**Kick-off: hand-tuned RF matching box for plasma tools**

Our plasma process tools need a rack-mounted box between the 50 ohm, 13.56 MHz generator and the chamber. Operators tune it by hand for least reflected power, note two settings, and return to them for the next run.

**Volume and cost.** 200 a year. Aim for a factory cost of 2,800 euros, with at most 5,000 euros of tooling for the whole product.

**Rack.**
- Front panel 482.6 mm wide, on M6 screws 465.1 mm apart across and 88.9 mm apart in height. The body must pass a 450 mm opening.
- At most 177 mm high, 500 mm deep behind the rack face with its jacks but without cables, and 12 kg.
- Our own handles fit on M5 screws, 206 mm either side of centre and 80 mm apart in height.

**RF.**
- Match any load from 2 to 40 ohm with a reactance from -150 to +20 ohm, and pass 1 kW continuously over that range.
- Keep the electrode's DC bias away from the generator.
- N jack in, 7-16 jack out.

**Operation.**
- Two adjustments, turned from the front with the 4 mm hexagon driver that our technicians carry. They must not stand out from the panel or drift.
- Turning takes at most 0.7 N m. A driver forced to 3 N m at the end of travel must do no harm.
- Each setting is shown from 0 to 100 percent, legible at 2 m and repeatable within 1 percent. It must be right after a power cut.

**Surroundings and safety.**
- 10 to 40 °C room air. Mains 100 to 240 V through a C14 inlet.
- Ventilation openings at most 5 mm wide.
- The generator's two-wire interlock loop must open if the cover is off, mains is lost, its cooling fails or the inside overheats.

The designer's answer:

**What 1 kW does inside the box**

The lowest load resistance sets the current: √(1,000 W / 2 ohm) = 22.4 A rms. The far end of the reactance range sets the output voltage: 22.4 A × 150 ohm = 3.4 kV rms. A 7-16 jack is good for about 2.7 kV rms, so the specified connector cannot carry full power in that corner. I keep the jack and report the shortfall.

**Two capacitors and a tapped coil**

An L network needs only two adjustments. C1, from the input to earth, chooses which load resistance becomes 50 ohm. C2, in series, cancels the surplus coil reactance and blocks the DC bias. A roller inductor would replace one capacitor, but puts a sliding contact in a 22 A path.

C1 is a bought vacuum capacitor of 150 to 1,500 pF, 5 kV. Alone, its 150 pF minimum limits the match to about 35 ohm. An input coil of 0.55 µH (47 ohm) ahead of it moves the 40 ohm setting to about 260 pF.

C2 covers 25 to 500 pF at 8 kV. The main coil, with its leads, is estimated at 275 ohm in the shut case. With that coil untapped, a load of 2 + j20 would leave C2 about 281 ohm to cancel: 6.3 kV rms, or 8.9 kV peak, above its rating. So the coil has four tabs, estimated at 275, 216, 132 and 80 ohm. On the last tab the same load leaves 86 ohm and 2.7 kV peak. The worst case, just past a change of tab, is about 107 ohm and 3.4 kV peak.

**C2 goes before the coil**

Placed at the output, C2 would have its adjusting shaft at kilovolts. Placed next to C1, its driven flange sees 4.47 A × √(50² + 47²) = about 310 V rms. A PEEK shaft with 10 mm between the capacitor's shaft end and the earthed coupling then suffices: 440 V peak makes 44 V/mm, and air holds about 3,000.

**Fitting the rack**

The capacitors lie front to back, so each spindle drives straight in. The coil, 84 mm in mean diameter with 11 turns at 15 mm pitch, lies across the case behind them. Turned front to back, with the same room for its leads, it would add 173 - 92 = 81 mm, and the box would end 525 mm behind the rack face. Across, it ends at 444 mm.

The coil's underside is 29.5 mm above the floor and it is 92 mm over the tube. With 15 mm of air above, that makes 136.5 mm inside, too much for a 3U case. I make it 140 mm inside, behind a 150 mm panel, within the 4U limit.

The body is 448 mm wide, with the side screws countersunk flush. It is 2 mm 5052 aluminium. Steel would add about 3.9 kg in the cover and floor alone (750 cm³ × 5.2 g/cm³) and break the mass limit.

**Keeping RF from everything else**

A divider behind the drives and a partition on the left close off the RF bay. Mains, 12 V supply, fan and readout stay outside it, and no wire enters. Inside, current runs in silver-plated copper straps and tube on steatite posts. The plating is 20 µm, over the 17 µm skin depth. C1's earth bracket is tinned instead, because it bolts to the aluminium floor.

Two plates over earthed dome nuts form spark gaps: 1.8 mm at C2 and 1.2 mm at the output. They are estimated to strike at 6 kV peak and 3.1 kV rms.

**Turning, stopping and holding**

Each spindle ends 1 mm behind the panel's back, in a 4 mm hexagon socket facing an 8 mm hole. It drives the capacitor one to one through an Oldham coupling that takes 1.9 mm of offset, so the capacitors need no aligning.

Forcing must not reach the capacitor. A brass nut, held from turning by a pillar, travels on the spindle's M12 thread. At each end its 3 mm pin meets another side on, 9.5 turns apart and inside the capacitor's ten. At 3 N m the pins bear 3 / 0.0085 = 353 N: 50 MPa in shear and, 1.35 mm out, 180 MPa in bending, where hardened steel bears over 1,000. Plain end faces would jam like a tightened nut. A wave spring drags on the spindle, and the capacitor's lead screw holds itself.

**A reading that survives a power cut**

An encoder that only counts steps loses its place without power. A 25:31 gear pair turns a ten-turn potentiometer through 7.7 turns instead, leaving over a turn spare at each end. Backlash of 0.2 mm at 15.5 mm radius is 0.7° in 2,758°, or 0.03 percent. The digits are 14.2 mm high.

**Cooling and the interlock**

Skin resistance of the tube is about 0.037 ohm/m. On the second tab, 2.2 m of coil at 22.4 A loses 40 W before crowding between turns, and on the first, 2.7 m would lose 50 W; I allow 100 W. A 92 mm fan on the partition draws air through the left wall, blows it along the coil and out on the right. At an estimated 38 m³/h, 100 W warms the air by 8 K. The outer slots are 4 mm wide.

The interlock loop runs through a cover switch, a 50 °C thermostat and a relay. The relay closes only with 12 V present and the fan's alarm lead showing that it turns.

**Making 200 a year**

The tooling limit rules out press tools and moulds. Panels, brackets and straps are laser cut, and folded where needed. That asks for one bend radius per thickness and holes clear of the bends. Clinch nuts let the case screw together from outside. Coils are wound from tube, with their ends flattened, pierced and brazed shut before plating. Spindles and pillars are turned, gears hobbed, and insulating bars sawn, milled and drilled. Capacitors, posts, jacks, fan, supply, potentiometers, couplings and bushes are bought.

**Order of assembly**

1. Fit the posts to the floor. Build both drives on the divider and screw it down.
2. Screw each capacitor to its bracket on the bench and slide it into its coupling. Bolt C1 down, then time and clamp its coupling.
3. Fit coils and straps, bolt them down together with C2, then time and clamp its coupling. 
4. Add the partition with its fan, then the supply, and wire them while the left is open. Fit the sides.
5. Solder the soft straps to the jacks on the rear panel, fit the panel, then bolt the straps down. Set the spark gaps.
6. Plug in and fit the front panel. Calibrate, test the safety functions and close the cover.

**Check against the brief**

- Cost and tooling: not costed. Laser-cut sheet, hobbed gears, bought units and hand drive serve them. Quotes must be summed before release.
- Rack fit: met; 482.6 mm panel, 448 mm body for the 450 mm opening, slots on 465.1 × 88.9 mm, handle holes as given.
- Height, depth, mass: met; 150 of 177 mm, 444 of 500 mm and 10.9 of 12 kg. A 4U space keeps about 28 mm of open height to fill.
- Matching range: met by calculation; C1 needs about 260 to 960 pF and, on the first tab, C2 42 to 150 pF, all within their travel. To be tested on dummy loads.
- 1 kW over the whole range: missed. At 2 - j150 the output jack allows 1,000 × (2.7 / 3.35)² = 650 W. At 2 ohm, full power ends near -j120. Question to the buyer: is 650 W enough in that corner, or may a connector rated above 3.35 kV rms replace the 7-16 jack, with a wider output gap? The model that follows has neither such a connector nor the stronger C2 asked for below, and its release waits for both to be settled.
- DC bias: blocked by C2.
- Connectors and mains inlet: met; the 12 V supply is ordered for 100 to 240 V.
- Two adjustments from the front: missed, because 1 kW over the whole range also takes tab changes under the cover. C2 must be rated well above 8.9 kV peak, with its spark gap reset, so that the first tab serves every load; its price, room, mass, torque and number of turns are to be worked out.
- Flush adjustments: met; 5 mm behind the panel's front. Drift is to be tested.
- Turning torque: to be tested; 0.5 N m for the capacitor plus about 0.05 N m of spring drag.
- 3 N m at the stops: the pins hold by calculation; the gear's 4 mm deep brass seat has to be worked out, and the whole drive is to be tested.
- Reading: legible at 2 m, where the digits span 24 arc minutes and about 16 are needed; the potentiometers keep their place through a power cut; repeatability to be tested with the whole drive. The firmware is a separate task.
- Ventilation openings: met; the outer slots are 4 mm wide, of 5 allowed.
- Room air of 40 °C: to be tested. The thermostat leaves only 10 K above it, less its own tolerance; how warm it gets at 1 kW must be calculated first.
- Interlock: all four cases are in the loop; to be tested on every box. But the thermostat sits on the fan's intake side, so its opening on a hot RF bay isn't shown. If the partition stays too cool there, it must move to a hotter wall.

The tapped coil stays an open miss until the stronger C2 lets the strap remain on the first tab. Until then, changing tab means switching off and lifting the cover, and a wrong tab can raise C2's voltage until its spark gap strikes.

design.py (build123d, millimetres) builds the pieces and their assembly, and ends with product, the parts list, where each made piece names the folder of its shop programs. Its other words: bodies: what moves as one, the first standing still; joins: how the copies of a body hold; joints: a tree, each at 0 in the pose drawn; holds_by: the pair that keeps a setting, or hand, or load; stops: copies that meet at the end of a range; couples: gears, screws, belts and cables; order: each copy with the way it comes from, and how far; show: about six seconds of the product at work; stands: false if it is held, hung or bolted down; mounted: what a wall, door or bench holds; part_of: the larger machine; yearly: how many are made in a year; spec: the ratings, loads, sizes and flows of such a product; harnesses: wires and cables with their ends, holds and runs, cut to length; tolerances: datums, sizes and fits that matter, by piece. Part 1 of 2:

FILE: design.py
"""Manual RF matching box for a 19-inch rack: an L network for 1 kW at 13.56 MHz.

N jack - input coil - shunt capacitor C1 - series capacitor C2 - tapped coil - 7-16 jack. Each vacuum capacitor
is set through its hole in the panel with a 4 mm hexagon driver, and read in percent behind its window.
By calculation it matches 1 to 45 ohm and -j200 to +j30 ohm, at full power up to the output jack's 2.7 kV rms;
spark gaps guard that jack and C2. The generator's interlock loop runs through the cover switch, a thermostat,
and a relay that is closed only while the fan turns.
"""
import math

from build123d import *


# Front panel. Its back is y = 0, its lower edge z = 0.
PANEL_W, PANEL_H, PANEL_T = 482.6, 150, 4
MID = PANEL_H / 2
SLOT_W, RACK_SCREWS, SLOT_PITCH = 7.5, 465.1, 88.9  # IEC 60297 rack rails: M6 screws, 2 U apart
WINDOW_X, WINDOW_W, WINDOW_H, WINDOW_PITCH = -137, 77, 39.5, 60
HANDLE_X, HANDLE_PITCH, HANDLE_HOLE = 206, 80, 6.5
C1_X, C2_X, AXIS_Z, TUNE_HOLE = -37, 102, 77, 8
PANEL_SCREW_X, PANEL_SCREW_Z = (-165, -90, 90, 165), 14
STUD_GRID, STUD_HOLE = (420, 108), 6.5  # weld studs that hold the panel's brackets
SIDE_SCREW_Y, SIDE_SCREW_Z = 20, (-50, 0, 50)  # the sides are screwed to these brackets from outside

# Case
T = 2  # sheet, and its inside bend radius
BEND = 2 * T
BODY_W, DEPTH, WALL_H, PANEL_GAP = 448, 420, 140, 0.5
FLOOR_Z, TOP_Z = MID - WALL_H / 2, MID + WALL_H / 2
ROW_X, ROW_FRONT, ROW_REAR = (-165, -55, 55, 165), 38, 410  # cover screws across
EDGE_X, EDGE_Y = 215, (45, 155, 265, 375)  # cover screws along the sides
FLANGE, INSET, FRONT_FLANGE, FLOOR_LIP = 20, 12, 32, 16
INNER_W, FLANGE_H = BODY_W - 2 * (FLANGE + 1), WALL_H - 2 * (BEND + T)
FOOT_GRID = (330, 360)  # holes for bench feet
DIVIDER_Y, PARTITION_X = 78, -105  # walls of the RF bay
GASKET_H, GASKET_GAP = 6, 4.1  # the foam is drawn free; the cover squeezes it by a third
VENT_W, FAN_VENT_W, VENT_L, VENT_WEB = 4, 9, 28, 2
CLEAR = {3: 3.4, 4: 4.5, 5: 5.5}
CLINCH_HOLE, COUNTERSINK = {3: 4.2, 4: 5.4, 5: 6.4}, {3: 6, 4: 8}
WASHER_T, SPRING_T, SERRATED_T, EARTH_LUG_T = {4: 0.8, 5: 1, 6: 1.6}, {3: 0.8, 4: 0.9, 5: 1.2, 6: 1.6}, 0.4, 0.8

# Drives, with heights counted from the divider toward the panel
JOURNAL, PLAY, BUSH_D, BUSH_FLANGE = 8, 0.05, 12, 2
THRUST_D, COLLAR_D, COLLAR_Z, COLLAR_TOP, RELIEF_D, RELIEF_W = 13, 23, 2.5, 6.5, 9.4, 3.5
THREAD, PITCH, THREAD_CHAMFER, TURNS = 12, 1.75, 1, 9.5  # both stops lie inside the capacitors' ten turns
NUT_W, NUT_T, NUT_END, GUIDE_HOLE = 20, 8, 10, 10.5
MODULE, SPINDLE_TEETH, SENSOR_TEETH, BACKLASH = 1, 25, 31, 0.1
GEAR_Z, FACE, HUB_D, GEAR_L, WAVE_GAP, SHIM_T = 36.5, 5, 21, 12, 4.5, 0.5
PIN_D, PIN_L, CROSS_Z = 3, 20, 7.5
PLASTIC_HUB, SET_SCREW, SET_L, FLAT = 22, 3, 8, 0.5
NUT_Z, PLATE_Z = (COLLAR_TOP + GEAR_Z) / 2, GEAR_Z + GEAR_L + WAVE_GAP + SHIM_T + BUSH_FLANGE
# At each end of travel two dogs meet side on, 1.3 deep, so that nothing wedges; a turn earlier they pass each other.
DOG_D, DOG_HOLE, DOG_L, DOG_OUT, DOG_R, ENDS = 3, 2.97, 6, 2, 8.5, 180 * TURNS
DOG_ANGLE = ENDS + 2 * math.degrees(math.asin(DOG_D / 2 / DOG_R))
COLLAR_DOG, NUT_DOG, GEAR_DOG = (Rot(0, 0, s * DOG_ANGLE) * Pos(0, DOG_R) for s in (-1, 0, 1))
TAIL_Z, TIP_Z, TIP_CHAMFER = -18, DIVIDER_Y - 1, 0.2
SOCKET_AF, SOCKET_L, SOCKET_PILOT, SOCKET_DRILLED, SOCKET_MOUTH = 4.05, 7, 4.2, 9, 7
SENSOR_X, SENSOR_BUSH = MODULE * (SPINDLE_TEETH + SENSOR_TEETH) / 2, 9
SENSOR_LUGS = {name: (0, 16, z) for name, z in (("cw", -4), ("ccw", -9), ("wiper", -14))}  # the wiper is furthest from the bush
PILLAR_Y, PILLAR_D, SPIGOT_D, SPIGOT_L, SPIGOT_PLAY, PILLAR_TAP, TOMMY_HOLE = 21, 10, 6, 1.5, 0.1, 12, 3
PLATE_END, PLATE_H = 14, 58
SHAFT, SHAFT_BORE, INSULATOR_L, INSULATOR_HUB = 6, 15, 34, 20
COUPLING_Z, INSULATOR_Z, CHAMFER = -39, -62, 0.4

# RF bay
CAP_Y, CAP_PCD = DIVIDER_Y + 69, 40  # driven flanges
SETTING = {5: 7, 6: 8}  # roomy holes, so that a capacitor's fixed end is bolted without strain
C1_D, C1_L, C2_D, C2_L = 73, 140, 55, 115
POST_D, POST_H, POST_BACK = 20, 30, 20
POST_Z = FLOOR_Z + POST_H
BRACKET_W, BRACKET_FOOT, FOOT_Y, SHAFT_HOLE = 76, 28, 18, 22
SERIES_FOOT_X, EARTH_FOOT_X = (-22, 22), (-31, -18, 18, 31)
RETURN_X = (-90, -20, 20)  # the floor is the RF return: more screws join it to the rear panel under the jacks
THICK, STRAP_W, LINK_W, LINK_X, CORNER = 3, 30, 42, 20, 6
FOIL_T, FOIL_W, FOIL_R = 0.5, 16, 3  # soft straps, and their inside bend radius
TUBE, TUBE_WALL, LUG_L, LUG_END = 8, 1.5, 22, 8
COIL_Y, LUG_Z = 352, POST_Z + T + TUBE_WALL
C1_POST_Y, C2_POST_Y, JACK_POST_Y = CAP_Y + C1_L + POST_BACK, CAP_Y + C2_L + POST_BACK, 390
COIL_D, COIL_TURNS, COIL_PITCH = 84, 11, 15
COIL = dict(d=COIL_D, turns=COIL_TURNS, pitch=COIL_PITCH, leg=COIL_Y - C2_POST_Y + LUG_END)
INPUT_COIL = dict(d=48, turns=4, pitch=10, leg=COIL_Y - C1_POST_Y + LUG_END)  # 0.55 microhenry: lets C1 reach 45 ohm
REAR_LEG = JACK_POST_Y - COIL_Y + LUG_END
INPUT_X, OUTPUT_X = C1_X - INPUT_COIL["turns"] * INPUT_COIL["pitch"], 0
COIL_X, COIL_Z = OUTPUT_X + COIL_TURNS * COIL_PITCH, LUG_Z + COIL_D / 2
# C2 feeds the coil at one of four tabs; the turns before it stay open. In the shut case the tabs give the output loop
# 275, 216, 132 and 80 ohm. The first tunes the whole range; the last that still matches keeps C2 under 4.8 kV peak at 1 kW.
TAB_TURNS, TAB_W, TAB_T, TAB_REACH, TAB_END, TAB_WRAP = (0.75, 2.75, 5.75, 7.75), 12, 8, 18, 7, 2
TAP_Z, TAP_FORWARD, TAP_FOOT, TAP_SLIDE = 114, 20, 12, 28  # the tap strap's pivot, above C2
SEAT_W, SEAT_SKEW = 8.1, math.degrees(math.atan(COIL_PITCH / (math.pi * COIL_D)))  # seats for the tube follow the helix
COMB_L, COMB_W, COMB_H, COMB_HOLE, KEEPER_W, KEEPER_T = (COIL_TURNS - 1) * COIL_PITCH, 30, 33, 4.2, 15, 10
KEEPER_Z = COIL_Z - FLOOR_Z - math.sqrt((COIL_D - TUBE) ** 2 - KEEPER_W ** 2) / 2
# Spark gaps, set by feeler gauge, strike at about 6 kV peak on C2 and 3.1 kV rms on the output jack, under their test voltages.
GAP_REACH, C2_GAP, OUTPUT_GAP, DOME_H, NUT_M5_H = 24, 1.8, 1.2, 10, 4.7
JACK_Z, PIN_FLAT, JACK_RISER, STRAP_END_Y = 65, 1, 9, DEPTH - 7
N_JACK = dict(flange=25.4, t=2, holes=18.3, thread=15.88, pitch=1.058, nose=19, mouth=8.1, core=10, pin=3)  # IEC 61169-16
DIN_JACK = dict(flange=32, t=4, holes=24.7, thread=29, pitch=1.5, nose=22, mouth=22.7, core=22, pin=7)  # 7-16, IEC 61169-4

# Readout and service bay
BOARD_W, BOARD_H, BOARD_T, BOARD_R, BOARD_GRID, BOARD_HOLE = 100, 102, 1.6, 2, (88, 90), 3.4
FILTER_W, FILTER_H, FILTER_T, FILTER_HOLE, BOARD_STUD_L = 104, 106, 3, 7.5, 16
BOARD_Y = BOARD_STUD_L + BOARD_T
PLUGS = {"J1": (-40, -28), "J2": (35, -24), "J3": (35, -33)}  # pin 1 of supply and interlock, C1 and C2 sensors
FAN, FAN_T, FAN_GRID, GUARD_T = 92, 25, 82.5, 4
INLET_CUT, INLET_SCREWS, SOCKET_HOLE, SUPPLY_SCREWS = (27.5, 32), 40, 12.2, 39
SOCKET_PINS, SOCKET_CUPS = 5.4, -T - 10
INLET_TABS = [(-7, 3, -32), (7, 3, -32), (0, 7, -32)]  # IEC 60320 C14: L, N, earth
SWITCH_T, SWITCH_SCREWS, SWITCH_REACH, OVERTRAVEL = 12, 22, 24, 2
SWITCH_TABS = [(-22, y, SWITCH_T / 2) for y in (4, -4)]
THERMOSTAT_SCREWS, THERMOSTAT_EAR, THERMOSTAT_TABS = 24, 0.7, [(-6, 0, 20), (6, 0, 20)]
SUPPLY_L, SUPPLY_W, SUPPLY_H, FLAP_HINGE, FLAP_T = 62.5, 51, 28, (17.55, 0, 27.5), 1.2
TERMINAL_PITCH, TERMINAL_Z, TERMINAL_L, BARRIER_T = 7.62, 15, 14, 1.5
TERMINALS = [(24.25, -3.45 + TERMINAL_PITCH * k, TERMINAL_Z) for k in range(-2, 3)]  # M3 screws: +12 V, 0 V, earth, N, L

# What holds the wiring
CLIP_D, CLIP_T, CLIP_REACH = {"Wire clip": 3, "Loom clip": 4, "Mains clip": 5}, 1.2, 8
GROMMET_HOLE, GROMMET_BORE, GROMMET_D = 25, 19, 31  # passes the board's five-way plug
LOOM_Z, LOOP_Z, MAINS_Y, SENSOR_CLIP_X, SENSOR_LANES = 95, 127, 310, -65, (24, 32)
TIE_X, TIE_SLOT, TIE_BAR = 10, (5, 2.5), 5  # bars for cable ties: at the lower edge of each drive plate, and over the fan

# Which way a piece's own z points in the product
UP, DOWN, FRONT, REAR = Rot(), Rot(180, 0, 0), Rot(90, 0, 0), Rot(-90, 0, 180)
LEFT, RIGHT = Rot(90, -90, 0), Rot(90, 90, 0)
ON_BASE = (Align.CENTER, Align.CENTER, Align.MIN)


def grid(at, dx, dy=0):
    """Two or four places about the middle of a face."""
    return [at * p for p in GridLocations(dx, dy, 2 if dx else 1, 2 if dy else 1).local_locations]


def lifted(places, z, turn=UP):
    return [p * Pos(0, 0, z) * turn for p in places]


PANEL_AT, COVER_AT = Pos(0, 0, MID) * FRONT, Pos(0, DEPTH / 2, TOP_Z)
FLOOR_AT, REAR_AT, RAIL_AT = Pos(0, 0, FLOOR_Z), Pos(0, DEPTH, MID) * REAR, Pos(0, DEPTH, TOP_Z)
SIDES = [Pos(-BODY_W / 2, 0, MID), Pos(BODY_W / 2, 0, MID) * Rot(0, 180, 0)]
DIVIDER_AT, PARTITION_AT = Pos(0, DIVIDER_Y, MID), Pos(PARTITION_X, DIVIDER_Y + T, MID)
PARTITION_L = DEPTH - DIVIDER_Y - T
DRIVES = [Pos(x, DIVIDER_Y, AXIS_Z) * FRONT for x in (C1_X, C2_X)]
PILLARS = [p for at in DRIVES for p in grid(at, 0, 2 * PILLAR_Y)]
SENSORS = [at * Pos(SENSOR_X, 0, PLATE_Z + T) * DOWN for at in DRIVES]
CLAMPS = [Pos(3, 8, z) * RIGHT for z in (4, 28)]  # screws of a coupling
CAPS = [Pos(x, CAP_Y, AXIS_Z) * FRONT for x in (C1_X, C2_X)]
CAP_ENDS = [Pos(x, CAP_Y + length, AXIS_Z) * REAR for x, length in ((C1_X, C1_L), (C2_X, C2_L))]
CAP_HOLES = PolarLocations(CAP_PCD / 2, 4, 135).local_locations
LINK_AT = Pos(C1_X, CAP_Y + C1_L + T, AXIS_Z)
EARTH_BOLTS = [Pos(C1_X + x, CAP_Y - FOOT_Y, FLOOR_Z) for x in EARTH_FOOT_X]
RETURN_SCREWS = [Pos(x, DEPTH, PANEL_SCREW_Z) * REAR for x in ROW_X + RETURN_X]
POSTS = [Pos(x, y, FLOOR_Z) for x, y in (*[(C2_X + x, CAP_Y - FOOT_Y) for x in SERIES_FOOT_X], (C1_X, C1_POST_Y), (C2_X, C2_POST_Y),
                                         (INPUT_X, JACK_POST_Y), (OUTPUT_X, JACK_POST_Y), (COIL_X, C2_POST_Y))]
*SERIES_TOPS, C1_TOP, C2_TOP, INPUT_TOP, OUTPUT_TOP, COIL_TOP = lifted(POSTS, POST_H)
FRONT_LUGS, JACK_LUGS = (lifted(tops, T + 2 * TUBE_WALL) for tops in ([C1_TOP, COIL_TOP], [INPUT_TOP, OUTPUT_TOP]))
GAP_PLATES = [C2_TOP, OUTPUT_TOP * Rot(0, 0, 180)]
GAP_STUDS = [p * Pos(GAP_REACH, 0, -POST_H) for p in GAP_PLATES]
DOMES = [p * Pos(GAP_REACH, 0, -gap - DOME_H) for p, gap in zip(GAP_PLATES, (C2_GAP, OUTPUT_GAP))]
INPUT_COIL_AT, COIL_AT = (Pos(x, COIL_Y, LUG_Z + coil["d"] / 2) * Rot(0, -90, 180) for x, coil in ((C1_X, INPUT_COIL), (COIL_X, COIL)))
COMB_AT, COMB_HOLES = Pos((COIL_X + OUTPUT_X) / 2, COIL_Y, FLOOR_Z), GridLocations(4 * COIL_PITCH, 0, 3, 1).local_locations
COMB_SCREWS = [COMB_AT * p for p in COMB_HOLES]
TABS = [Pos(COIL_X - turn * COIL_PITCH, COIL_Y - COIL_D / 2, COIL_Z) for turn in TAB_TURNS]
TAB_TOPS, TAP_PIVOT = [p * Pos(0, -TAB_REACH, TAB_T / 2) for p in TABS], Pos(C2_X, CAP_Y + C2_L - TAP_FORWARD, TAP_Z)
TAP_SPAN = TAB_TOPS[0].position - TAP_PIVOT.position
TAP_AT = TAP_PIVOT * Rot(0, 0, math.degrees(math.atan2(TAP_SPAN.Y, TAP_SPAN.X)))
BOARD_AT, FILTER_AT = Pos(WINDOW_X, BOARD_Y, MID) * FRONT, Pos(WINDOW_X, 0, MID) * REAR
INPUT_AT, OUTPUT_AT, INLET_AT, SOCKET_AT, BOND_AT = (
    Pos(x, DEPTH + T, z) * REAR for x, z in ((INPUT_X, JACK_Z), (OUTPUT_X, JACK_Z), (-165, 52), (-148, 104), (60, JACK_Z)))
EARTH_AT, SUPPLY_EARTH_AT = Pos(-185, DEPTH, 104) * FRONT, Pos(-156, MAINS_Y, FLOOR_Z)
FAN_AT, SWITCH_AT = Pos(PARTITION_X, COIL_Y, MID) * LEFT, Pos(PARTITION_X, 210, TOP_Z - SWITCH_REACH) * LEFT
PLUNGER_AT, THERMOSTAT_AT = SWITCH_AT * Pos(0, 0, SWITCH_T / 2) * REAR, Pos(PARTITION_X, 258, 105) * LEFT
SUPPLY_AT, GROMMET_AT = Pos(-165, 210, FLOOR_Z) * Rot(0, 0, 90), Pos(-141, DIVIDER_Y, LOOM_Z) * FRONT
PANEL_SCREWS = [Pos(x, 0, PANEL_SCREW_Z) * FRONT for x in PANEL_SCREW_X]
PANEL_STUDS, BOARD_STUDS = grid(PANEL_AT * DOWN, *STUD_GRID), grid(FILTER_AT, *BOARD_GRID)
HANDLES, FAN_SCREWS = grid(PANEL_AT, 2 * HANDLE_X, HANDLE_PITCH), grid(FAN_AT, FAN_GRID, FAN_GRID)

# P-clips: piece, sheet that carries its stud, place. The bundle runs along the clip's own y.
HANGING = LEFT * Rot(0, 0, -90)
CLIPS = {
    "mains clip": ("Mains clip", "Floor-1", Pos(-176, MAINS_Y, FLOOR_Z) * Rot(0, 0, 180)),
    "loop clip": ("Wire clip", "Partition-1", Pos(PARTITION_X, 288, LOOP_Z) * HANGING),
    "fan clip": ("Wire clip", "Partition-1", Pos(PARTITION_X, 282, MID) * HANGING),
    "supply clip": ("Wire clip", "Partition-1", Pos(PARTITION_X, 230, 50) * HANGING),
    "branch clip": ("Loom clip", "Partition-1", Pos(PARTITION_X, 140, LOOM_Z) * HANGING),
    "board clip": ("Loom clip", "Divider-1", Pos(-175, DIVIDER_Y, MID) * FRONT * Rot(0, 0, 135)),
    "sensor clip 1": ("Wire clip", "Floor-1", Pos(SENSOR_CLIP_X, SENSOR_LANES[0], FLOOR_Z) * Rot(0, 0, -90)),
    "sensor clip 2": ("Wire clip", "Floor-1", Pos(SENSOR_CLIP_X, SENSOR_LANES[1], FLOOR_Z) * Rot(0, 0, 90)),
    "drive clip": ("Wire clip", "Floor-1", Pos(SENSOR_CLIP_X + C2_X - C1_X, SENSOR_LANES[1], FLOOR_Z) * Rot(0, 0, -90)),
}
CLIP_STUDS = {name: at * Pos(CLIP_D[piece] / 2 + CLIP_REACH, 0) for name, (piece, _, at) in CLIPS.items()}
PLATE_TIE, LOOP_TIE_AT = Pos(TIE_X, (TIE_BAR - PLATE_H) / 2, T), Pos(PARTITION_X, 365, LOOP_Z) * LEFT
FAN_PLUG_AT, SPLICE_AT, BREAKOUT_AT = (Pos(PARTITION_X - off, y, z) for off, y, z in ((14, 232, MID), (5, 180, MID), (30, 210, 102)))

# M3 seams: outer piece, piece with the clinch nuts, stage of assembly, places on the face between them
SEAMS = [
    ("Cover-1", "Divider-1", "cover", [Pos(x, ROW_FRONT, TOP_Z) for x in ROW_X]),
    ("Cover-1", "Rear rail-1", "cover", [Pos(x, ROW_REAR, TOP_Z) for x in ROW_X]),
    ("Floor-1", "Divider-1", "divider", [Pos(x, DIVIDER_Y + T - INSET, FLOOR_Z) * DOWN for x in (-190, -70, 70, 190)]),
    ("Floor-1", "Partition-1", "partition", [Pos(PARTITION_X + T - INSET, y, FLOOR_Z) * DOWN for y in (110, 240, 370)]),
    ("Divider-1", "Partition-1", "partition", grid(PARTITION_AT * Pos(T - INSET, 0) * FRONT, 0, WALL_H / 2)),
    ("Rear panel-1", "Partition-1", "rear", grid(PARTITION_AT * Pos(T - INSET, PARTITION_L) * REAR, 0, WALL_H / 2)),
    ("Rear panel-1", "Floor-1", "rear", RETURN_SCREWS),
    ("Rear panel-1", "Rear rail-1", "jacks", [Pos(x, DEPTH, TOP_Z - INSET) * REAR for x in ROW_X]),
    ("Input jack-1", "Rear panel-1", "jacks", grid(INPUT_AT, N_JACK["holes"], N_JACK["holes"])),
    ("Output jack-1", "Rear panel-1", "jacks", grid(OUTPUT_AT, DIN_JACK["holes"], DIN_JACK["holes"])),
    ("Mains inlet-1", "Rear panel-1", "jacks", grid(INLET_AT, INLET_SCREWS)),
    ("Cover switch-1", "Partition-1", "fan", grid(SWITCH_AT, SWITCH_SCREWS)),
    ("Thermostat-1", "Partition-1", "fan", grid(THERMOSTAT_AT, THERMOSTAT_SCREWS)),
]
for wall, bracket, s, outward in (("Side-1", "Panel bracket-1", -1, LEFT), ("Side-2", "Panel bracket-2", 1, RIGHT)):
    SEAMS += [
        (wall, bracket, "front", [Pos(s * (BODY_W / 2 - T), SIDE_SCREW_Y, MID + z) * outward for z in SIDE_SCREW_Z]),
        ("Cover-1", wall, "cover", [Pos(s * EDGE_X, y, TOP_Z) for y in EDGE_Y]),
        ("Floor-1", wall, "sides", [Pos(s * EDGE_X, y, FLOOR_Z) * DOWN for y in EDGE_Y]),
        (wall, "Divider-1", "sides", grid(DIVIDER_AT * Pos(s * (BODY_W / 2 - T), T - INSET) * outward, 0, WALL_H / 2)),
        ("Rear panel-1", wall, "rear", grid(Pos(s * (BODY_W / 2 - INSET), DEPTH, MID) * REAR, 0, WALL_H / 2)),
    ]


# ---- Features

def holes(at, places, d, depth=PANEL_T):
    """Holes at places of the product, in the piece that stands at `at`."""
    with Locations(*[at.inverse() * p for p in places]):
        Hole(d / 2, depth)


def seam_holes(copy, at):
    for outer, inner, _, places in SEAMS:
        if copy in (outer, inner):
            holes(at, places, CLEAR[3] if copy == outer else CLINCH_HOLE[3])


def clip_holes(copy, at):
    holes(at, [CLIP_STUDS[name] for name, (_, sheet, _) in CLIPS.items() if sheet == copy], 4)


def tie_slots(bar, *sides):
    with BuildPart(mode=Mode.PRIVATE) as slot:
        with BuildSketch():
            SlotOverall(*TIE_SLOT)
        extrude(amount=T, both=True)
    with Locations(*[bar * Pos(0, s * (TIE_BAR + TIE_SLOT[1]) / 2) for s in sides]):
        add(slot.part, mode=Mode.SUBTRACT)


def countersinks(copy, at):
    with Locations(*[at.inverse() * p for outer, _, _, places in SEAMS if outer == copy for p in lifted(places, T)]):
        CounterSinkHole(CLEAR[3] / 2, COUNTERSINK[3] / 2, T, counter_sink_angle=90)


def vents(at, columns, width):
    with BuildPart(mode=Mode.PRIVATE) as slot:
        with BuildSketch():
            SlotOverall(VENT_L, width, rotation=90)
        extrude(amount=T, both=True)
    with Locations(at), GridLocations(width + VENT_WEB, VENT_L + VENT_WEB, columns, 3):
        add(slot.part, mode=Mode.SUBTRACT)


def folded(plane, width, *corners, t=T, r=None):
    """Sheet folded square along a middle line, with an inside radius of r or one thickness."""
    with BuildPart() as sheet:
        with BuildSketch(plane):
            with BuildLine(mode=Mode.PRIVATE) as middle:
                here, *bends, end = map(Vector, corners)
                for corner, after in zip(bends, [*bends[1:], end]):
                    into, out = (((r or t) + t / 2) * leg.normalized() for leg in (corner - here, after - corner))
                    Line(here, corner - into)
                    here = corner + out
                    TangentArc(corner - into, here, tangent=into)
                Line(here, end)
            for side in (Side.LEFT, Side.RIGHT):
                make_face(middle.wire().offset_2d(t / 2, side=side).edges())
        extrude(amount=width / 2, both=True)
    return sheet.part


def disc(d, z0, z1, mode=Mode.ADD):
    with Locations((0, 0, z0)):
        Cylinder(d / 2, z1 - z0, align=ON_BASE, mode=mode)


def hexagon(af, z0, z1):
    with BuildPart() as prism:
        with BuildSketch(Plane.XY.offset(z0)):
            RegularPolygon(af / 2, 6, major_radius=False)
        extrude(amount=z1 - z0)
    return prism.part


def rims(builder, *heights):
    """The largest circular edge at each height."""
    circles = builder.edges().filter_by(GeomType.CIRCLE)
    return [circles.filter_by_position(Axis.Z, z - 0.01, z + 0.01).sort_by(SortBy.RADIUS)[-1] for z in heights]


def round_ends(builder, across, along, radius=CORNER):
    """Rounds the corners at both ends of a conductor, against corona."""
    corners = builder.edges().filter_by(across).group_by(along)
    fillet(corners[0] + corners[-1], radius)


def set_screw_hole():
    with Locations(Pos(0, 0, CROSS_Z) * RIGHT):
        disc(SET_SCREW, 0, PLASTIC_HUB, Mode.SUBTRACT)


# ---- Case

def make_front_panel():
    with BuildPart() as panel:
        with BuildSketch():
            RectangleRounded(PANEL_W, PANEL_H, 1)
            with GridLocations(PANEL_W, SLOT_PITCH, 2, 2):
                SlotCenterToCenter(PANEL_W - RACK_SCREWS, SLOT_W, mode=Mode.SUBTRACT)
            with Locations((WINDOW_X, 0)), GridLocations(0, WINDOW_PITCH, 1, 2):
                Rectangle(WINDOW_W, WINDOW_H, mode=Mode.SUBTRACT)
            with Locations((C1_X, AXIS_Z - MID), (C2_X, AXIS_Z - MID)):
                Circle(TUNE_HOLE / 2, mode=Mode.SUBTRACT)
        extrude(amount=PANEL_T)
        holes(PANEL_AT, HANDLES, HANDLE_HOLE)
        with Locations(*[(x, PANEL_SCREW_Z - MID, PANEL_T) for x in PANEL_SCREW_X]):
            CounterSinkHole(CLEAR[4] / 2, COUNTERSINK[4] / 2, counter_sink_angle=90)
    return panel.part


def make_cover():
    with BuildPart() as cover:
        Box(BODY_W, DEPTH - 2 * PANEL_GAP, T, align=ON_BASE)
        countersinks("Cover-1", COVER_AT)
    return cover.part


def make_floor():
    with BuildPart() as floor:
        with Locations((0, DEPTH / 2, -T)):
            Box(BODY_W, DEPTH - 2 * BEND, T, align=ON_BASE)
        add(folded(Plane.YZ, BODY_W - 2 * (FRONT_FLANGE + 1),
                   (T / 2, FLOOR_LIP), (T / 2, -T / 2), (DEPTH - T / 2, -T / 2), (DEPTH - T / 2, FLOOR_LIP)))
        seam_holes("Floor-1", FLOOR_AT)
        holes(FLOOR_AT, PANEL_SCREWS, CLINCH_HOLE[4])
        holes(FLOOR_AT, POSTS, CLEAR[5])
        holes(FLOOR_AT, grid(SUPPLY_AT, SUPPLY_SCREWS), CLEAR[3])
        holes(FLOOR_AT, [SUPPLY_EARTH_AT], 4)
        clip_holes("Floor-1", FLOOR_AT)
        holes(FLOOR_AT, GAP_STUDS, 5)
        holes(FLOOR_AT, EARTH_BOLTS + COMB_SCREWS + grid(FLOOR_AT * Pos(0, DEPTH / 2), *FOOT_GRID), CLEAR[4])
    return floor.part


def make_side():  # the same piece left and right
    lip, length = (WALL_H - T) / 2, DEPTH - BEND - PANEL_GAP
    with BuildPart() as side:
        add(folded(Plane.XZ.offset(-PANEL_GAP - length / 2), length, (FLANGE, -lip), (T / 2, -lip), (T / 2, lip), (FLANGE, lip)))
        add(folded(Plane.XY, FLANGE_H, (T / 2, PANEL_GAP), (T / 2, DEPTH - T / 2), (FLANGE, DEPTH - T / 2)))
        seam_holes("Side-1", SIDES[0])
        countersinks("Side-1", SIDES[0])  # flush, to pass the rack's 450 opening
        vents(Pos(0, COIL_Y) * RIGHT, 19, VENT_W)
    return side.part


def make_panel_bracket():
    with BuildPart() as bracket:
        add(folded(Plane.XY, FLANGE_H, (FRONT_FLANGE, T / 2), (1.5 * T, T / 2), (1.5 * T, SIDE_SCREW_Y + FLANGE - INSET)))
        seam_holes("Panel bracket-1", SIDES[0])
        holes(SIDES[0], HANDLES[:2], HANDLE_HOLE)
        holes(SIDES[0], PANEL_STUDS[:2], STUD_HOLE)
    return bracket.part


def make_rear_panel():
    with BuildPart() as panel:
        with BuildSketch():
            RectangleRounded(BODY_W, PANEL_H, 1)
            with Locations(REAR_AT.inverse() * INLET_AT * Pos(0, 0, -T)):
                RectangleRounded(*INLET_CUT, 1, mode=Mode.SUBTRACT)
        extrude(amount=T)
        seam_holes("Rear panel-1", REAR_AT)
        holes(REAR_AT, [INPUT_AT], N_JACK["core"] + 1)
        holes(REAR_AT, [OUTPUT_AT], DIN_JACK["core"] + 1)
        holes(REAR_AT, [SOCKET_AT], SOCKET_HOLE)
        holes(REAR_AT, [EARTH_AT, BOND_AT], 4)
    return panel.part


def make_rear_rail():
    with BuildPart() as rail:
        add(folded(Plane.YZ, INNER_W, (-FLANGE, -T / 2), (-T / 2, -T / 2), (-T / 2, -FLANGE)))
        seam_holes("Rear rail-1", RAIL_AT)
    return rail.part


def make_divider():
    lip, end, top = (WALL_H - T) / 2, (BODY_W - 3 * T) / 2, ROW_FRONT - DIVIDER_Y - (FLANGE - INSET)
    with BuildPart() as divider:
        add(folded(Plane.YZ, INNER_W, (T - FLANGE, -lip), (T / 2, -lip), (T / 2, lip), (top, lip)))
        add(folded(Plane.XY, FLANGE_H, (-end, T - FLANGE), (-end, T / 2), (end, T / 2), (end, T - FLANGE)))
        seam_holes("Divider-1", DIVIDER_AT)
        holes(DIVIDER_AT, DRIVES, BUSH_D)
        holes(DIVIDER_AT, PILLARS, SPIGOT_D)
        holes(DIVIDER_AT, [GROMMET_AT], GROMMET_HOLE)
        clip_holes("Divider-1", DIVIDER_AT)
    return divider.part


def make_partition():
    lip, back = (WALL_H - T) / 2, PARTITION_L - T / 2
    with BuildPart() as partition:
        add(folded(Plane.XZ.offset(-PARTITION_L / 2), PARTITION_L - 2 * BEND,
                   (T - FLANGE, -lip), (T / 2, -lip), (T / 2, lip - GASKET_GAP), (FLANGE, lip - GASKET_GAP)))
        add(folded(Plane.XY, WALL_H - 2 * (FLANGE + T), (T - FLANGE, T / 2), (T / 2, T / 2), (T / 2, back), (T - FLANGE, back)))
        seam_holes("Partition-1", PARTITION_AT)
        holes(PARTITION_AT, FAN_SCREWS, CLEAR[4])
        clip_holes("Partition-1", PARTITION_AT)
        tie_slots(PARTITION_AT.inverse() * LOOP_TIE_AT, 1, -1)
        vents(PARTITION_AT.inverse() * FAN_AT, 7, FAN_VENT_W)
    return partition.part


# ---- RF conductors

def flange_bracket(height, foot_x, foot_hole, t):
    """Carries a capacitor by its driven flange, `height` above the foot."""
    with BuildPart() as bracket:
        add(folded(Plane.YZ, BRACKET_W, (C2_D / 2, t / 2), (t / 2 - height, t / 2), (t / 2 - height, BRACKET_FOOT), t=t))
        fillet(bracket.edges().filter_by(Axis.Z).group_by(Axis.Y)[-1] + bracket.edges().filter_by(Axis.Y).group_by(Axis.Z)[-1], CORNER)
        Hole(SHAFT_HOLE / 2, t)
        holes(UP, CAP_HOLES, CLEAR[4])
        holes(UP, [Pos(x, -height, FOOT_Y) * FRONT for x in foot_x], foot_hole)
    return bracket.part


def make_earth_bracket():
    return flange_bracket(AXIS_Z - FLOOR_Z, EARTH_FOOT_X, CLEAR[4], THICK)


def make_series_bracket():
    return flange_bracket(AXIS_Z - POST_Z, SERIES_FOOT_X, CLEAR[5], T)


def make_end_bracket():
    """Carries C1's fixed end, and gives along its axis."""
    foot = POST_Z - AXIS_Z + T / 2
    with BuildPart() as bracket:
        add(folded(Plane.YZ, STRAP_W, (STRAP_W / 2, T / 2), (foot, T / 2), (foot, POST_BACK + POST_D / 2)))
        fillet(bracket.edges().filter_by(Axis.Z).group_by(Axis.Y)[-1] + bracket.edges().filter_by(Axis.Y).group_by(Axis.Z)[-1], CORNER)
        Hole(SETTING[6] / 2, T)
        holes(UP, [Pos(0, foot, POST_BACK) * FRONT], SETTING[5])
    return bracket.part


def make_tap_bracket():
    """Carries C2's fixed end in the same way, and the tap strap's pivot above it."""
    top, foot = TAP_Z - AXIS_Z - T / 2, POST_Z - AXIS_Z + 1.5 * T
    with BuildPart() as bracket:
        add(folded(Plane.YZ, STRAP_W, (top, -TAP_FORWARD - POST_D / 2), (top, T / 2), (foot, T / 2), (foot, POST_BACK + POST_D / 2)))
        round_ends(bracket, Axis.Y, Axis.Z)
        Hole(SETTING[6] / 2, T)
        holes(UP, [Pos(0, foot, POST_BACK) * FRONT], SETTING[5])
        holes(CAP_ENDS[1], [TAP_PIVOT], CLINCH_HOLE[5])
    return bracket.part


def make_link_strap():
    """From C1's fixed end, at the origin, to two screws of C2's driven flange."""
    step, end, front = LINK_X - C1_X, C2_X + CAP_HOLES[0].position.X - C1_X, -(C1_L + 2.5 * T)
    with BuildPart() as strap:
        add(folded(Plane.XY, LINK_W, (-STRAP_W / 2, T / 2), (step, T / 2), (step, front), (end + LUG_END, front)))
        round_ends(strap, Axis.Y, Axis.X)
        holes(UP, [FRONT], SETTING[6])
        holes(LINK_AT, lifted([CAPS[1] * p for p in CAP_HOLES[:2]], T), CLEAR[4])
    return strap.part


def soft_strap(riser, rise, length):
    """Runs along x from its screw, at the origin, and steps up or down on its way."""
    with BuildPart() as strap:
        low, high = FOIL_T / 2, rise + FOIL_T / 2
        add(folded(Plane.XZ, FOIL_W, (-LUG_END, low), (riser, low), (riser, high), (length, high), t=FOIL_T, r=FOIL_R))
        round_ends(strap, Axis.Z, Axis.X, FOIL_W / 4)
        Hole(CLEAR[5] / 2, T)
    return strap.part


def make_jack_strap():
    """From a coil's lug up to the flat of a jack's pin, where it is soldered before the rear panel goes on."""
    return soft_strap(JACK_RISER, JACK_Z - PIN_FLAT - FOIL_T - LUG_Z - TUBE_WALL, STRAP_END_Y - JACK_POST_Y)


def make_tap_strap():
    """Swings and slides on its pivot, and its fork slips under the slackened screw of any tab: nothing comes off."""
    reach = math.hypot(TAP_SPAN.X, TAP_SPAN.Y)
    with BuildPart() as strap:
        add(soft_strap(reach - TAP_FOOT, TAP_SPAN.Z, reach + TAB_END))
        with BuildSketch(Plane.XY.offset(TAP_SPAN.Z)), Locations((reach + TAB_END, 0)):
            SlotCenterToCenter(2 * TAB_END, CLEAR[5])
        with BuildSketch(), Locations((TAP_SLIDE / 2, 0)):
            SlotCenterToCenter(TAP_SLIDE, CLEAR[5])
        extrude(amount=T, both=True, mode=Mode.SUBTRACT)
    return strap.part


def make_gap_plate():
    """Reaches from a post over an earthed dome nut."""
    with BuildPart() as plate:
        with BuildSketch(), Locations((GAP_REACH / 2, 0)):
            SlotCenterToCenter(GAP_REACH, POST_D)
        extrude(amount=T)
        Hole(CLEAR[5] / 2)
    return plate.part


def coil_leg(length):
    """Straight tube along z; its end is pressed flat, pierced and brazed tight, so that no plating bath gets in."""
    flat, neck = length - LUG_L, length - LUG_L - 1.2 * TUBE
    with BuildPart() as leg:
        disc(TUBE, 0, neck)
        with BuildSketch(Plane.XY.offset(neck)):
            Circle(TUBE / 2)
        with BuildSketch(Plane.XY.offset(flat)) as lug:
            SlotOverall(math.pi * (TUBE - TUBE_WALL) / 2 + TUBE_WALL, 2 * TUBE_WALL)
        loft()
        extrude(lug.sketch, LUG_L)
        disc(TUBE - 2 * TUBE_WALL, 0, neck, Mode.SUBTRACT)
        holes(UP, [Pos(0, 0, length - LUG_END) * FRONT], CLEAR[5])
    return leg.part


def wound(d, turns, pitch, leg):
    with BuildPart() as coil:
        with BuildLine():
            Helix(pitch, turns * pitch, d / 2, lefthand=True)
        with BuildSketch(Plane.XZ), Locations((d / 2, 0)):
            Circle(TUBE / 2)
            Circle(TUBE / 2 - TUBE_WALL, mode=Mode.SUBTRACT)
        sweep(is_frenet=True)
        for length, z, way in ((leg, 0, 1), (REAR_LEG, turns * pitch, -1)):
            add(Plane((d / 2, 0, z), (0, 0, 1), (0, way, 0)).location * coil_leg(length))
    return coil.part


def make_coil():
    return wound(**COIL)


def make_input_coil():
    return wound(**INPUT_COIL)


def make_coil_tab():
    """Brazed round a turn, whose middle is the origin."""
    with BuildPart() as tab:
        with Locations((0, TAB_WRAP)):
            Box(TAB_W, TAB_WRAP + TAB_REACH + TAB_END, TAB_T, align=(Align.CENTER, Align.MAX, Align.CENTER))
        with BuildSketch(Plane.XY.rotated((0, SEAT_SKEW, 0))), Locations((0, SEAT_W / 2)):
            SlotCenterToCenter(SEAT_W, SEAT_W, rotation=90)
        extrude(amount=TAB_T, both=True, mode=Mode.SUBTRACT)
        holes(UP, [Pos(0, -TAB_REACH)], 5, TAB_T)
    return tab.part


def make_coil_comb():
    """Stands on the floor and cradles every turn."""
    with BuildPart() as comb:
        Box(COMB_L, COMB_W, COMB_H, align=ON_BASE)
        with GridLocations(COIL_PITCH, 0, COIL_TURNS - 1, 1), Locations(Pos(0, 0, COIL_Z - FLOOR_Z) * Rot(0, 0, SEAT_SKEW) * RIGHT):
            Torus(COIL_D / 2, TUBE / 2, mode=Mode.SUBTRACT)
        holes(UP, COMB_HOLES, COMB_HOLE, COMB_H)
    return comb.part


def make_coil_keeper():
    """Lies inside the coil and clamps the turns into the comb."""
    with BuildPart() as keeper:
        Box(COMB_L, KEEPER_W, KEEPER_T, align=ON_BASE)
        holes(UP, COMB_HOLES, 4, KEEPER_T)
    return keeper.part


# ---- Drives

def make_spindle():
    with BuildPart() as spindle:
        disc(JOURNAL - PLAY, TAIL_Z, TIP_Z)
        disc(THRUST_D, BUSH_FLANGE, COLLAR_Z)
        disc(COLLAR_D, COLLAR_Z, COLLAR_TOP)
        disc(RELIEF_D, COLLAR_TOP, GEAR_Z)
        disc(THREAD, COLLAR_TOP + RELIEF_W, GEAR_Z)
        for z, size in ((TAIL_Z, CHAMFER), (GEAR_Z, THREAD_CHAMFER), (TIP_Z, TIP_CHAMFER)):
            chamfer(rims(spindle, z), size)
        with Locations((0, 0, TIP_Z)):
            CounterSinkHole(SOCKET_PILOT / 2, SOCKET_MOUTH / 2, SOCKET_DRILLED, counter_sink_angle=90)
        add(hexagon(SOCKET_AF, TIP_Z - SOCKET_L, TIP_Z), mode=Mode.SUBTRACT)
        holes(UP, [Pos(0, 0, GEAR_Z + CROSS_Z) * RIGHT], PIN_D, JOURNAL)
        holes(UP, [COLLAR_DOG], DOG_HOLE, COLLAR_TOP)
    return spindle.part


def make_stop_nut():
    """Rides on the upper pillar; its dog ends the travel on that of the spindle's collar or of its pinned gear."""
    with BuildPart() as nut:
        with Locations((0, PILLAR_Y / 2)):
            Box(NUT_W, PILLAR_Y + 2 * NUT_END, NUT_T)
        Hole(THREAD / 2)
        holes(UP, [Pos(0, PILLAR_Y)], GUIDE_HOLE, NUT_T)
        holes(UP, [NUT_DOG], DOG_HOLE, NUT_T)
    return nut.part


def gear(teeth, bore, hub):
    pitch_r, angle = MODULE * teeth / 2, math.radians(20)
    base_r, root_r, tip_r = pitch_r * math.cos(angle), pitch_r - 1.25 * MODULE, pitch_r + MODULE

    def flank(r):
        roll = math.acos(min(1, base_r / r))
        half = (math.pi * MODULE / 2 - BACKLASH) / (2 * pitch_r) + math.tan(angle) - angle - math.tan(roll) + roll
        return r * math.cos(half), r * math.sin(half)

    with BuildSketch() as tooth:
        with BuildLine():
            Polyline((0, 0), flank(root_r), flank(base_r))
            ThreePointArc(flank(base_r), flank(pitch_r), flank(tip_r))
            RadiusArc(flank(tip_r), (tip_r, 0), tip_r)
            mirror(about=Plane.XZ)
        make_face()
    with BuildPart() as wheel:
        with BuildSketch():
            Circle(root_r)
            with PolarLocations(0, teeth):
                add(tooth.sketch)
        extrude(amount=FACE)
        disc(hub, FACE, GEAR_L)
        chamfer(rims(wheel, GEAR_L), CHAMFER)
        Hole(bore / 2)
    return wheel.part


def make_spindle_gear():
    with BuildPart() as wheel:
        add(gear(SPINDLE_TEETH, JOURNAL, HUB_D))
        holes(UP, [Pos(0, 0, CROSS_Z) * RIGHT], PIN_D, HUB_D)
        holes(UP, [GEAR_DOG], DOG_HOLE, FACE)
    return wheel.part


def make_sensor_gear():
    with BuildPart() as wheel:
        add(gear(SENSOR_TEETH, SHAFT, PLASTIC_HUB))
        set_screw_hole()
    return wheel.part


def make_pillar():
    with BuildPart() as pillar:
        disc(PILLAR_D, 0, PLATE_Z)
        disc(SPIGOT_D - SPIGOT_PLAY, -SPIGOT_L, PLATE_Z + SPIGOT_L)
        holes(UP, [Pos(0, 0, -SPIGOT_L) * DOWN, Pos(0, 0, PLATE_Z + SPIGOT_L)], 4, PILLAR_TAP)
        holes(UP, [Pos(0, 0, PLATE_Z / 2) * FRONT], TOMMY_HOLE, PILLAR_D)  # a pin holds it while its screws are turned
    return pillar.part


def make_drive_plate():
    with BuildPart() as plate:
        with BuildSketch(), Locations((SENSOR_X / 2, 0)):
            RectangleRounded(SENSOR_X + 2 * PLATE_END, PLATE_H, 4)
        extrude(amount=T)
        Hole(BUSH_D / 2)
        holes(UP, grid(UP, 0, 2 * PILLAR_Y), SPIGOT_D)
        holes(UP, [Pos(SENSOR_X, 0)], SENSOR_BUSH + 0.1)
        tie_slots(PLATE_TIE, 1)
    return plate.part


def make_insulating_shaft():
    with BuildPart() as shaft:
        disc(PLASTIC_HUB, 0, INSULATOR_HUB)
        disc(JOURNAL - PLAY, INSULATOR_HUB, INSULATOR_L)
        chamfer(rims(shaft, 0, INSULATOR_HUB, INSULATOR_L), CHAMFER)
        Hole(SHAFT / 2, SHAFT_BORE)
        set_screw_hole()
    return shaft.part


# ---- Readout

def readout_plate(w, h, t, hole):
    with BuildPart() as plate:
        with BuildSketch():
            RectangleRounded(w, h, BOARD_R)
        extrude(amount=t)
        holes(UP, grid(UP, *BOARD_GRID), hole)
    return plate.part


def make_window_filter():
    return readout_plate(FILTER_W, FILTER_H, FILTER_T, FILTER_HOLE)


def make_readout_board():
    return readout_plate(BOARD_W, BOARD_H, BOARD_T, BOARD_HOLE)


# ---- Bought units: their outsides and mountings only, without the inlet's fuse

def make_capacitor(d, length):  # ordered with four M4 in the driven flange and a flat on the shaft
    with BuildPart() as body:
        disc(d, -0.4 * length, 0)
        disc(0.9 * d, -length, 0)  # ceramic
        disc(d, -length, -0.7 * length)
        Hole(SHAFT / 2 + 0.03, 10)
        holes(UP, CAP_HOLES, 4, 10)
        holes(UP, [Pos(0, 0, -length)], 6, 8)
    return body.part


def make_unit_shaft(length, flat=0):
    with BuildPart() as shaft:
        disc(SHAFT - 0.02, -10, length)
        chamfer(rims(shaft, length), CHAMFER)
        if flat:
            with Locations((SHAFT / 2, 0, length)):
                Box(2 * FLAT, SHAFT, 2 * flat, mode=Mode.SUBTRACT)
    return shaft.part


def make_potentiometer():
    with BuildPart() as body:
        disc(22, -18.5, 0)
        disc(SENSOR_BUSH, 0, 8)
        with Locations(*SENSOR_LUGS.values()):
            Box(2.5, 6, 0.5, align=(Align.CENTER, Align.MAX, Align.CENTER))
        Hole(SHAFT / 2 + 0.03, 10)
    return body.part


def make_coupling():
    with BuildPart() as coupling:
        disc(24, 11, 21)  # sliding disc
        disc(25, 0, 11)
        disc(25, 21, 32)
        Hole(JOURNAL / 2)
        disc(12, 11, 21, Mode.SUBTRACT)
        with Locations(*CLAMPS):
            for d, z0, z1 in ((5.8, 0, 10), (3.2, -3, 0), (3, -15, -3)):
                disc(d, z0, z1, Mode.SUBTRACT)
            with Locations((0, 0, -3)):
                Box(8, 10, 1, mode=Mode.SUBTRACT)  # slit
    return coupling.part


def make_bush():
    with BuildPart() as bush:
        disc(16, 0, BUSH_FLANGE)
        disc(BUSH_D + 0.04, -6, 0)  # s7, pressed into H7; the spindle's shoulders trap its flange
        chamfer(rims(bush, -6), CHAMFER)
        Hole(JOURNAL / 2)
    return bush.part


def make_post():
    with BuildPart() as post:
        disc(POST_D, 0, POST_H)
        chamfer(rims(post, 0, POST_H), 1)
        holes(UP, [DOWN, Pos(0, 0, POST_H)], 5, 10)
    return post.part


def make_jack(jack):
    with BuildPart() as shell:
        with BuildSketch():
            RectangleRounded(jack["flange"], jack["flange"], 3)
        extrude(amount=jack["t"])
        disc(jack["thread"] - 2, 0, jack["nose"])
        disc(jack["thread"], jack["nose"] - 12, jack["nose"] - 1.5)
        disc(jack["core"], 0, jack["nose"] - 9.2, Mode.SUBTRACT)
        disc(jack["mouth"], jack["nose"] - 9.2, jack["nose"], Mode.SUBTRACT)
        holes(UP, grid(UP, jack["holes"], jack["holes"]), CLEAR[3])
    return shell.part


def make_jack_insulator(jack):
    return make_ring(jack["pin"], jack["core"], jack["nose"] - 9.2, -8)


def make_jack_pin(jack):
    with BuildPart() as pin:
        disc(jack["pin"], -18, jack["nose"] - 4)
        disc(0.6 * jack["pin"], jack["nose"] - 10, jack["nose"], Mode.SUBTRACT)
        with Locations((0, -PIN_FLAT - 5, -13.5)):
            Box(10, 10, 10, mode=Mode.SUBTRACT)  # solder flat
    return pin.part


def make_display():
    with BuildPart() as display:
        Box(50.3, 19, 8, align=ON_BASE)
        with Locations((0, 0, 8)), GridLocations(12.7, 0, 4, 1):
            with GridLocations(0, 6.4, 1, 3):
                Box(5, 1.3, 0.4, mode=Mode.SUBTRACT)
            with GridLocations(6.8, 6.4, 2, 2):
                Box(1.3, 5, 0.4, mode=Mode.SUBTRACT)
    return display.part


def make_fan_frame():
    with BuildPart() as frame:
        with BuildSketch(Plane.XY, Plane.XY.offset(FAN_T - 4)):
            RectangleRounded(FAN, FAN, 4)
        extrude(amount=4)
        disc(FAN - 0.4, 0, FAN_T)
        Hole(44.1)
        disc(37, 0, 3)
        for angle in (0, 90):
            Box(FAN - 2, 4, 3, rotation=(0, 0, angle), align=ON_BASE)
        holes(UP, grid(UP, FAN_GRID, FAN_GRID), 4.3, FAN_T)
    return frame.part


def make_fan_rotor():
    with BuildPart() as rotor:
        disc(37, 3.4, FAN_T - 0.5)
        with Locations((0, 0, 14)), PolarLocations(27, 7):
            Box(28, 24, 1.2, rotation=(45, 0, 0))
    return rotor.part


def make_fan_guard():
    with BuildPart() as guard:
        with BuildSketch():
            RectangleRounded(FAN, FAN, 4)
            Circle(44.1, mode=Mode.SUBTRACT)
        extrude(amount=GUARD_T)
        with BuildSketch(Plane.XY.offset(GUARD_T)):
            for r in range(38, 0, -8):
                Circle(r)
                Circle(r - 1.5, mode=Mode.SUBTRACT)
            with PolarLocations(25, 4, 45):
                Rectangle(40, 2)
        extrude(amount=-2)
        holes(UP, grid(UP, FAN_GRID, FAN_GRID), CLEAR[5])
    return guard.part

def make_thermostat():
    with BuildPart() as thermostat:
        with BuildSketch():
            SlotCenterToCenter(THERMOSTAT_SCREWS, 8)
        extrude(amount=THERMOSTAT_EAR)
        disc(17, 0, 2)
        disc(15, 0, 11)
        with Locations(*THERMOSTAT_TABS):
            Box(0.8, 6.3, 9, align=(Align.CENTER, Align.CENTER, Align.MAX))
        holes(UP, grid(UP, THERMOSTAT_SCREWS), CLEAR[3])
    return thermostat.part


def make_supply():
    with BuildPart() as supply:
        Box(SUPPLY_L, SUPPLY_W, TERMINAL_Z, align=ON_BASE)
        with Locations((-TERMINAL_L / 2, 0)):
            Box(SUPPLY_L - TERMINAL_L, SUPPLY_W, SUPPLY_H, align=ON_BASE)
        with Locations(*TERMINALS):
            disc(5.3, 0, 2.5)
        with Locations(Pos(TERMINALS[2]) * Pos(-1, 0)), GridLocations(0, TERMINAL_PITCH, 1, len(TERMINALS) + 1):
            Box(TERMINAL_L - 2, BARRIER_T, 8, align=ON_BASE)
        holes(UP, grid(UP, SUPPLY_SCREWS), 3, 3)  # a screw may enter 2
    return supply.part


def make_terminal_cover():
    reach, width = SUPPLY_L / 2 - FLAP_HINGE[0], len(TERMINALS) * TERMINAL_PITCH + BARRIER_T
    with BuildPart() as cover:
        with Locations((SUPPLY_L / 2, TERMINALS[2][1], FLAP_HINGE[2])):
            for length, height in ((reach, FLAP_T), (FLAP_T, 7)):
                Box(length, width, height, align=(Align.MAX, Align.CENTER, Align.MAX))
    return cover.part


def make_inlet():
    with BuildPart() as inlet:
        with BuildSketch():
            RectangleRounded(31, 36, 2)
            SlotOverall(50, 10)
        extrude(amount=3)
        with BuildSketch():
            RectangleRounded(INLET_CUT[0] - 0.4, INLET_CUT[1] - 0.4, 2.3)
        extrude(amount=-24)
        with BuildSketch(Plane.XY.offset(3)) as mouth, Locations((0, 5)):  # IEC 60320 C14
            Rectangle(24.6, 16.6)
            chamfer(mouth.vertices().group_by(Axis.Y)[-1], 5)
        extrude(amount=-16.5, mode=Mode.SUBTRACT)
        with Locations(*INLET_TABS):
            Box(0.8, 4.8, 8, align=ON_BASE)
            with Locations((0, 0, 8)):
                Box(2, 4, 25.5, align=ON_BASE)
        with Locations((0, -10, 3)):
            Box(23, 7, 1)  # fuse drawer
        with Locations(*grid(Pos(0, 0, 3), INLET_SCREWS)):
            CounterSinkHole(CLEAR[3] / 2, COUNTERSINK[3] / 2, counter_sink_angle=90)
    return inlet.part


def make_switch():
    with BuildPart() as switch:
        Box(30, 20, SWITCH_T, align=ON_BASE)
        with Locations(Pos(0, 0, SWITCH_T / 2) * REAR):
            disc(6.2, -OVERTRAVEL, SWITCH_REACH, Mode.SUBTRACT)
        with Locations(*SWITCH_TABS):
            Box(8, 0.5, 4.8, align=(Align.MIN, Align.CENTER, Align.CENTER))
        holes(UP, grid(UP, SWITCH_SCREWS), CLEAR[3], SWITCH_T)
    return switch.part


def make_plunger():  # pressed in 4 by the cover
    with BuildPart() as plunger:
        disc(6, 0, SWITCH_REACH)
    return plunger.part


def make_socket():
    with BuildPart() as socket:
        disc(12, -T - 6.5, 7.5)
        disc(15, -T - 2, -T)
        disc(9.6, 0, 7.5, Mode.SUBTRACT)
        with GridLocations(SOCKET_PINS, 0, 2, 1):
            disc(1, SOCKET_CUPS, 6)
    return socket.part


def make_grommet():
    with BuildPart() as grommet:
        disc(GROMMET_HOLE, -T, 0)
        disc(GROMMET_D, 0, 2)
        disc(GROMMET_D, -T - 2, -T)
        Hole(GROMMET_BORE / 2)
    return grommet.part


def make_gasket():
    with BuildPart() as gasket:
        Box(10, PARTITION_L - FLANGE - 2 * BEND, GASKET_H, align=(Align.CENTER, Align.MIN, Align.MIN))
    return gasket.part


def make_clip(d):
    with BuildPart() as clip:
        with BuildSketch(Plane.XZ):
            Rectangle(d / 2 + CLIP_REACH + 5, 2 * CLIP_T, align=Align.MIN)
            with Locations((0, d / 2 + CLIP_T)):
                Circle(d / 2 + CLIP_T)
                Circle(d / 2, mode=Mode.SUBTRACT)
        extrude(amount=5, both=True)
        holes(UP, [Pos(d / 2 + CLIP_REACH, 0)], 4.4)
    return clip.part


# ---- Standard parts

def make_ring(bore, d, top, bottom=0):
    with BuildPart() as ring:
        disc(d, bottom, top)
        Hole(bore / 2)
    return ring.part


def make_nut(d, af, h, flange=0):
    with BuildPart() as nut:
        add(hexagon(af, 0, h), rotation=(0, 0, 30))
        if flange:
            disc(flange, 0, 1)
        Hole(d / 2)
    return nut.part


def make_lock_nut():
    with BuildPart() as nut:
        add(make_nut(4, 7, 3.2))
        add(make_ring(4, 6.6, 5))
    return nut.part


def make_dome_nut():
    with BuildPart() as nut:
        add(hexagon(8, 0, 4), rotation=(0, 0, 30))
        disc(7.6, 0, DOME_H)
        fillet(rims(nut, DOME_H), 3.6)
        Hole(2.5, 6)
    return nut.part


def make_clinch_nut(d, body, h):
    with BuildPart() as nut:
        disc(body, 0, h)
        disc(CLINCH_HOLE[d], -0.9, 0)
        Hole(d / 2)
    return nut.part


def make_stud(d, length, flange=0):
    with BuildPart() as stud:
        disc(d, 0, length)
        disc(flange or d, 0, 1)
    return stud.part


def make_board_stud():
    with BuildPart() as stud:
        add(make_stud(5, BOARD_STUD_L, 6.5))
        holes(UP, [Pos(0, 0, BOARD_STUD_L)], 3, 7)
    return stud.part


def make_dog(length):
    with BuildPart() as pin:
        disc(DOG_D, 0, length)
        chamfer(rims(pin, 0, length), 0.15)
    return pin.part


def make_socket_screw(d, length, head, h, af, crown):
    with BuildPart() as screw:
        disc(head, 0, h)
        fillet(rims(screw, h), crown)
        disc(d, -length, 0)
        add(hexagon(af, 0.4 * h, h), mode=Mode.SUBTRACT)
    return screw.part


def make_button_screw(d, length):
    return make_socket_screw(d, length, 1.9 * d, 0.55 * d, (d + 1) / 2, 0.48 * d)


def make_countersunk_screw(d, length, head):
    with BuildPart() as screw:
        with BuildSketch(Plane.XZ):
            Polygon((0, 0), (0, -length), (d / 2, -length), (d / 2, -d / 2), (head / 2, head / 2 - d), (head / 2, 0), align=None)
        revolve()
        with BuildSketch(Plane.XZ, Plane.YZ):  # cross recess
            Polygon((-d / 2, 0), (0, -0.6 * d), (d / 2, 0), align=None)
        extrude(amount=d / 10, both=True, mode=Mode.SUBTRACT)
    return screw.part


def make_spring_pin():
    with BuildPart() as pin:
        Cylinder(PIN_D / 2, PIN_L)
        chamfer(pin.edges().filter_by(GeomType.CIRCLE), 0.3)
        Hole(PIN_D / 2 - 0.6)
        with Locations((0, -PIN_D / 2)):
            Box(0.36, PIN_D, PIN_L, mode=Mode.SUBTRACT)
    return pin.part


def make_set_screw():
    with BuildPart() as screw:
        disc(SET_SCREW, -SET_L, 0)
        chamfer(rims(screw, -SET_L), 0.35)
        add(hexagon(1.5, -1.5, 0), mode=Mode.SUBTRACT)
    return screw.part
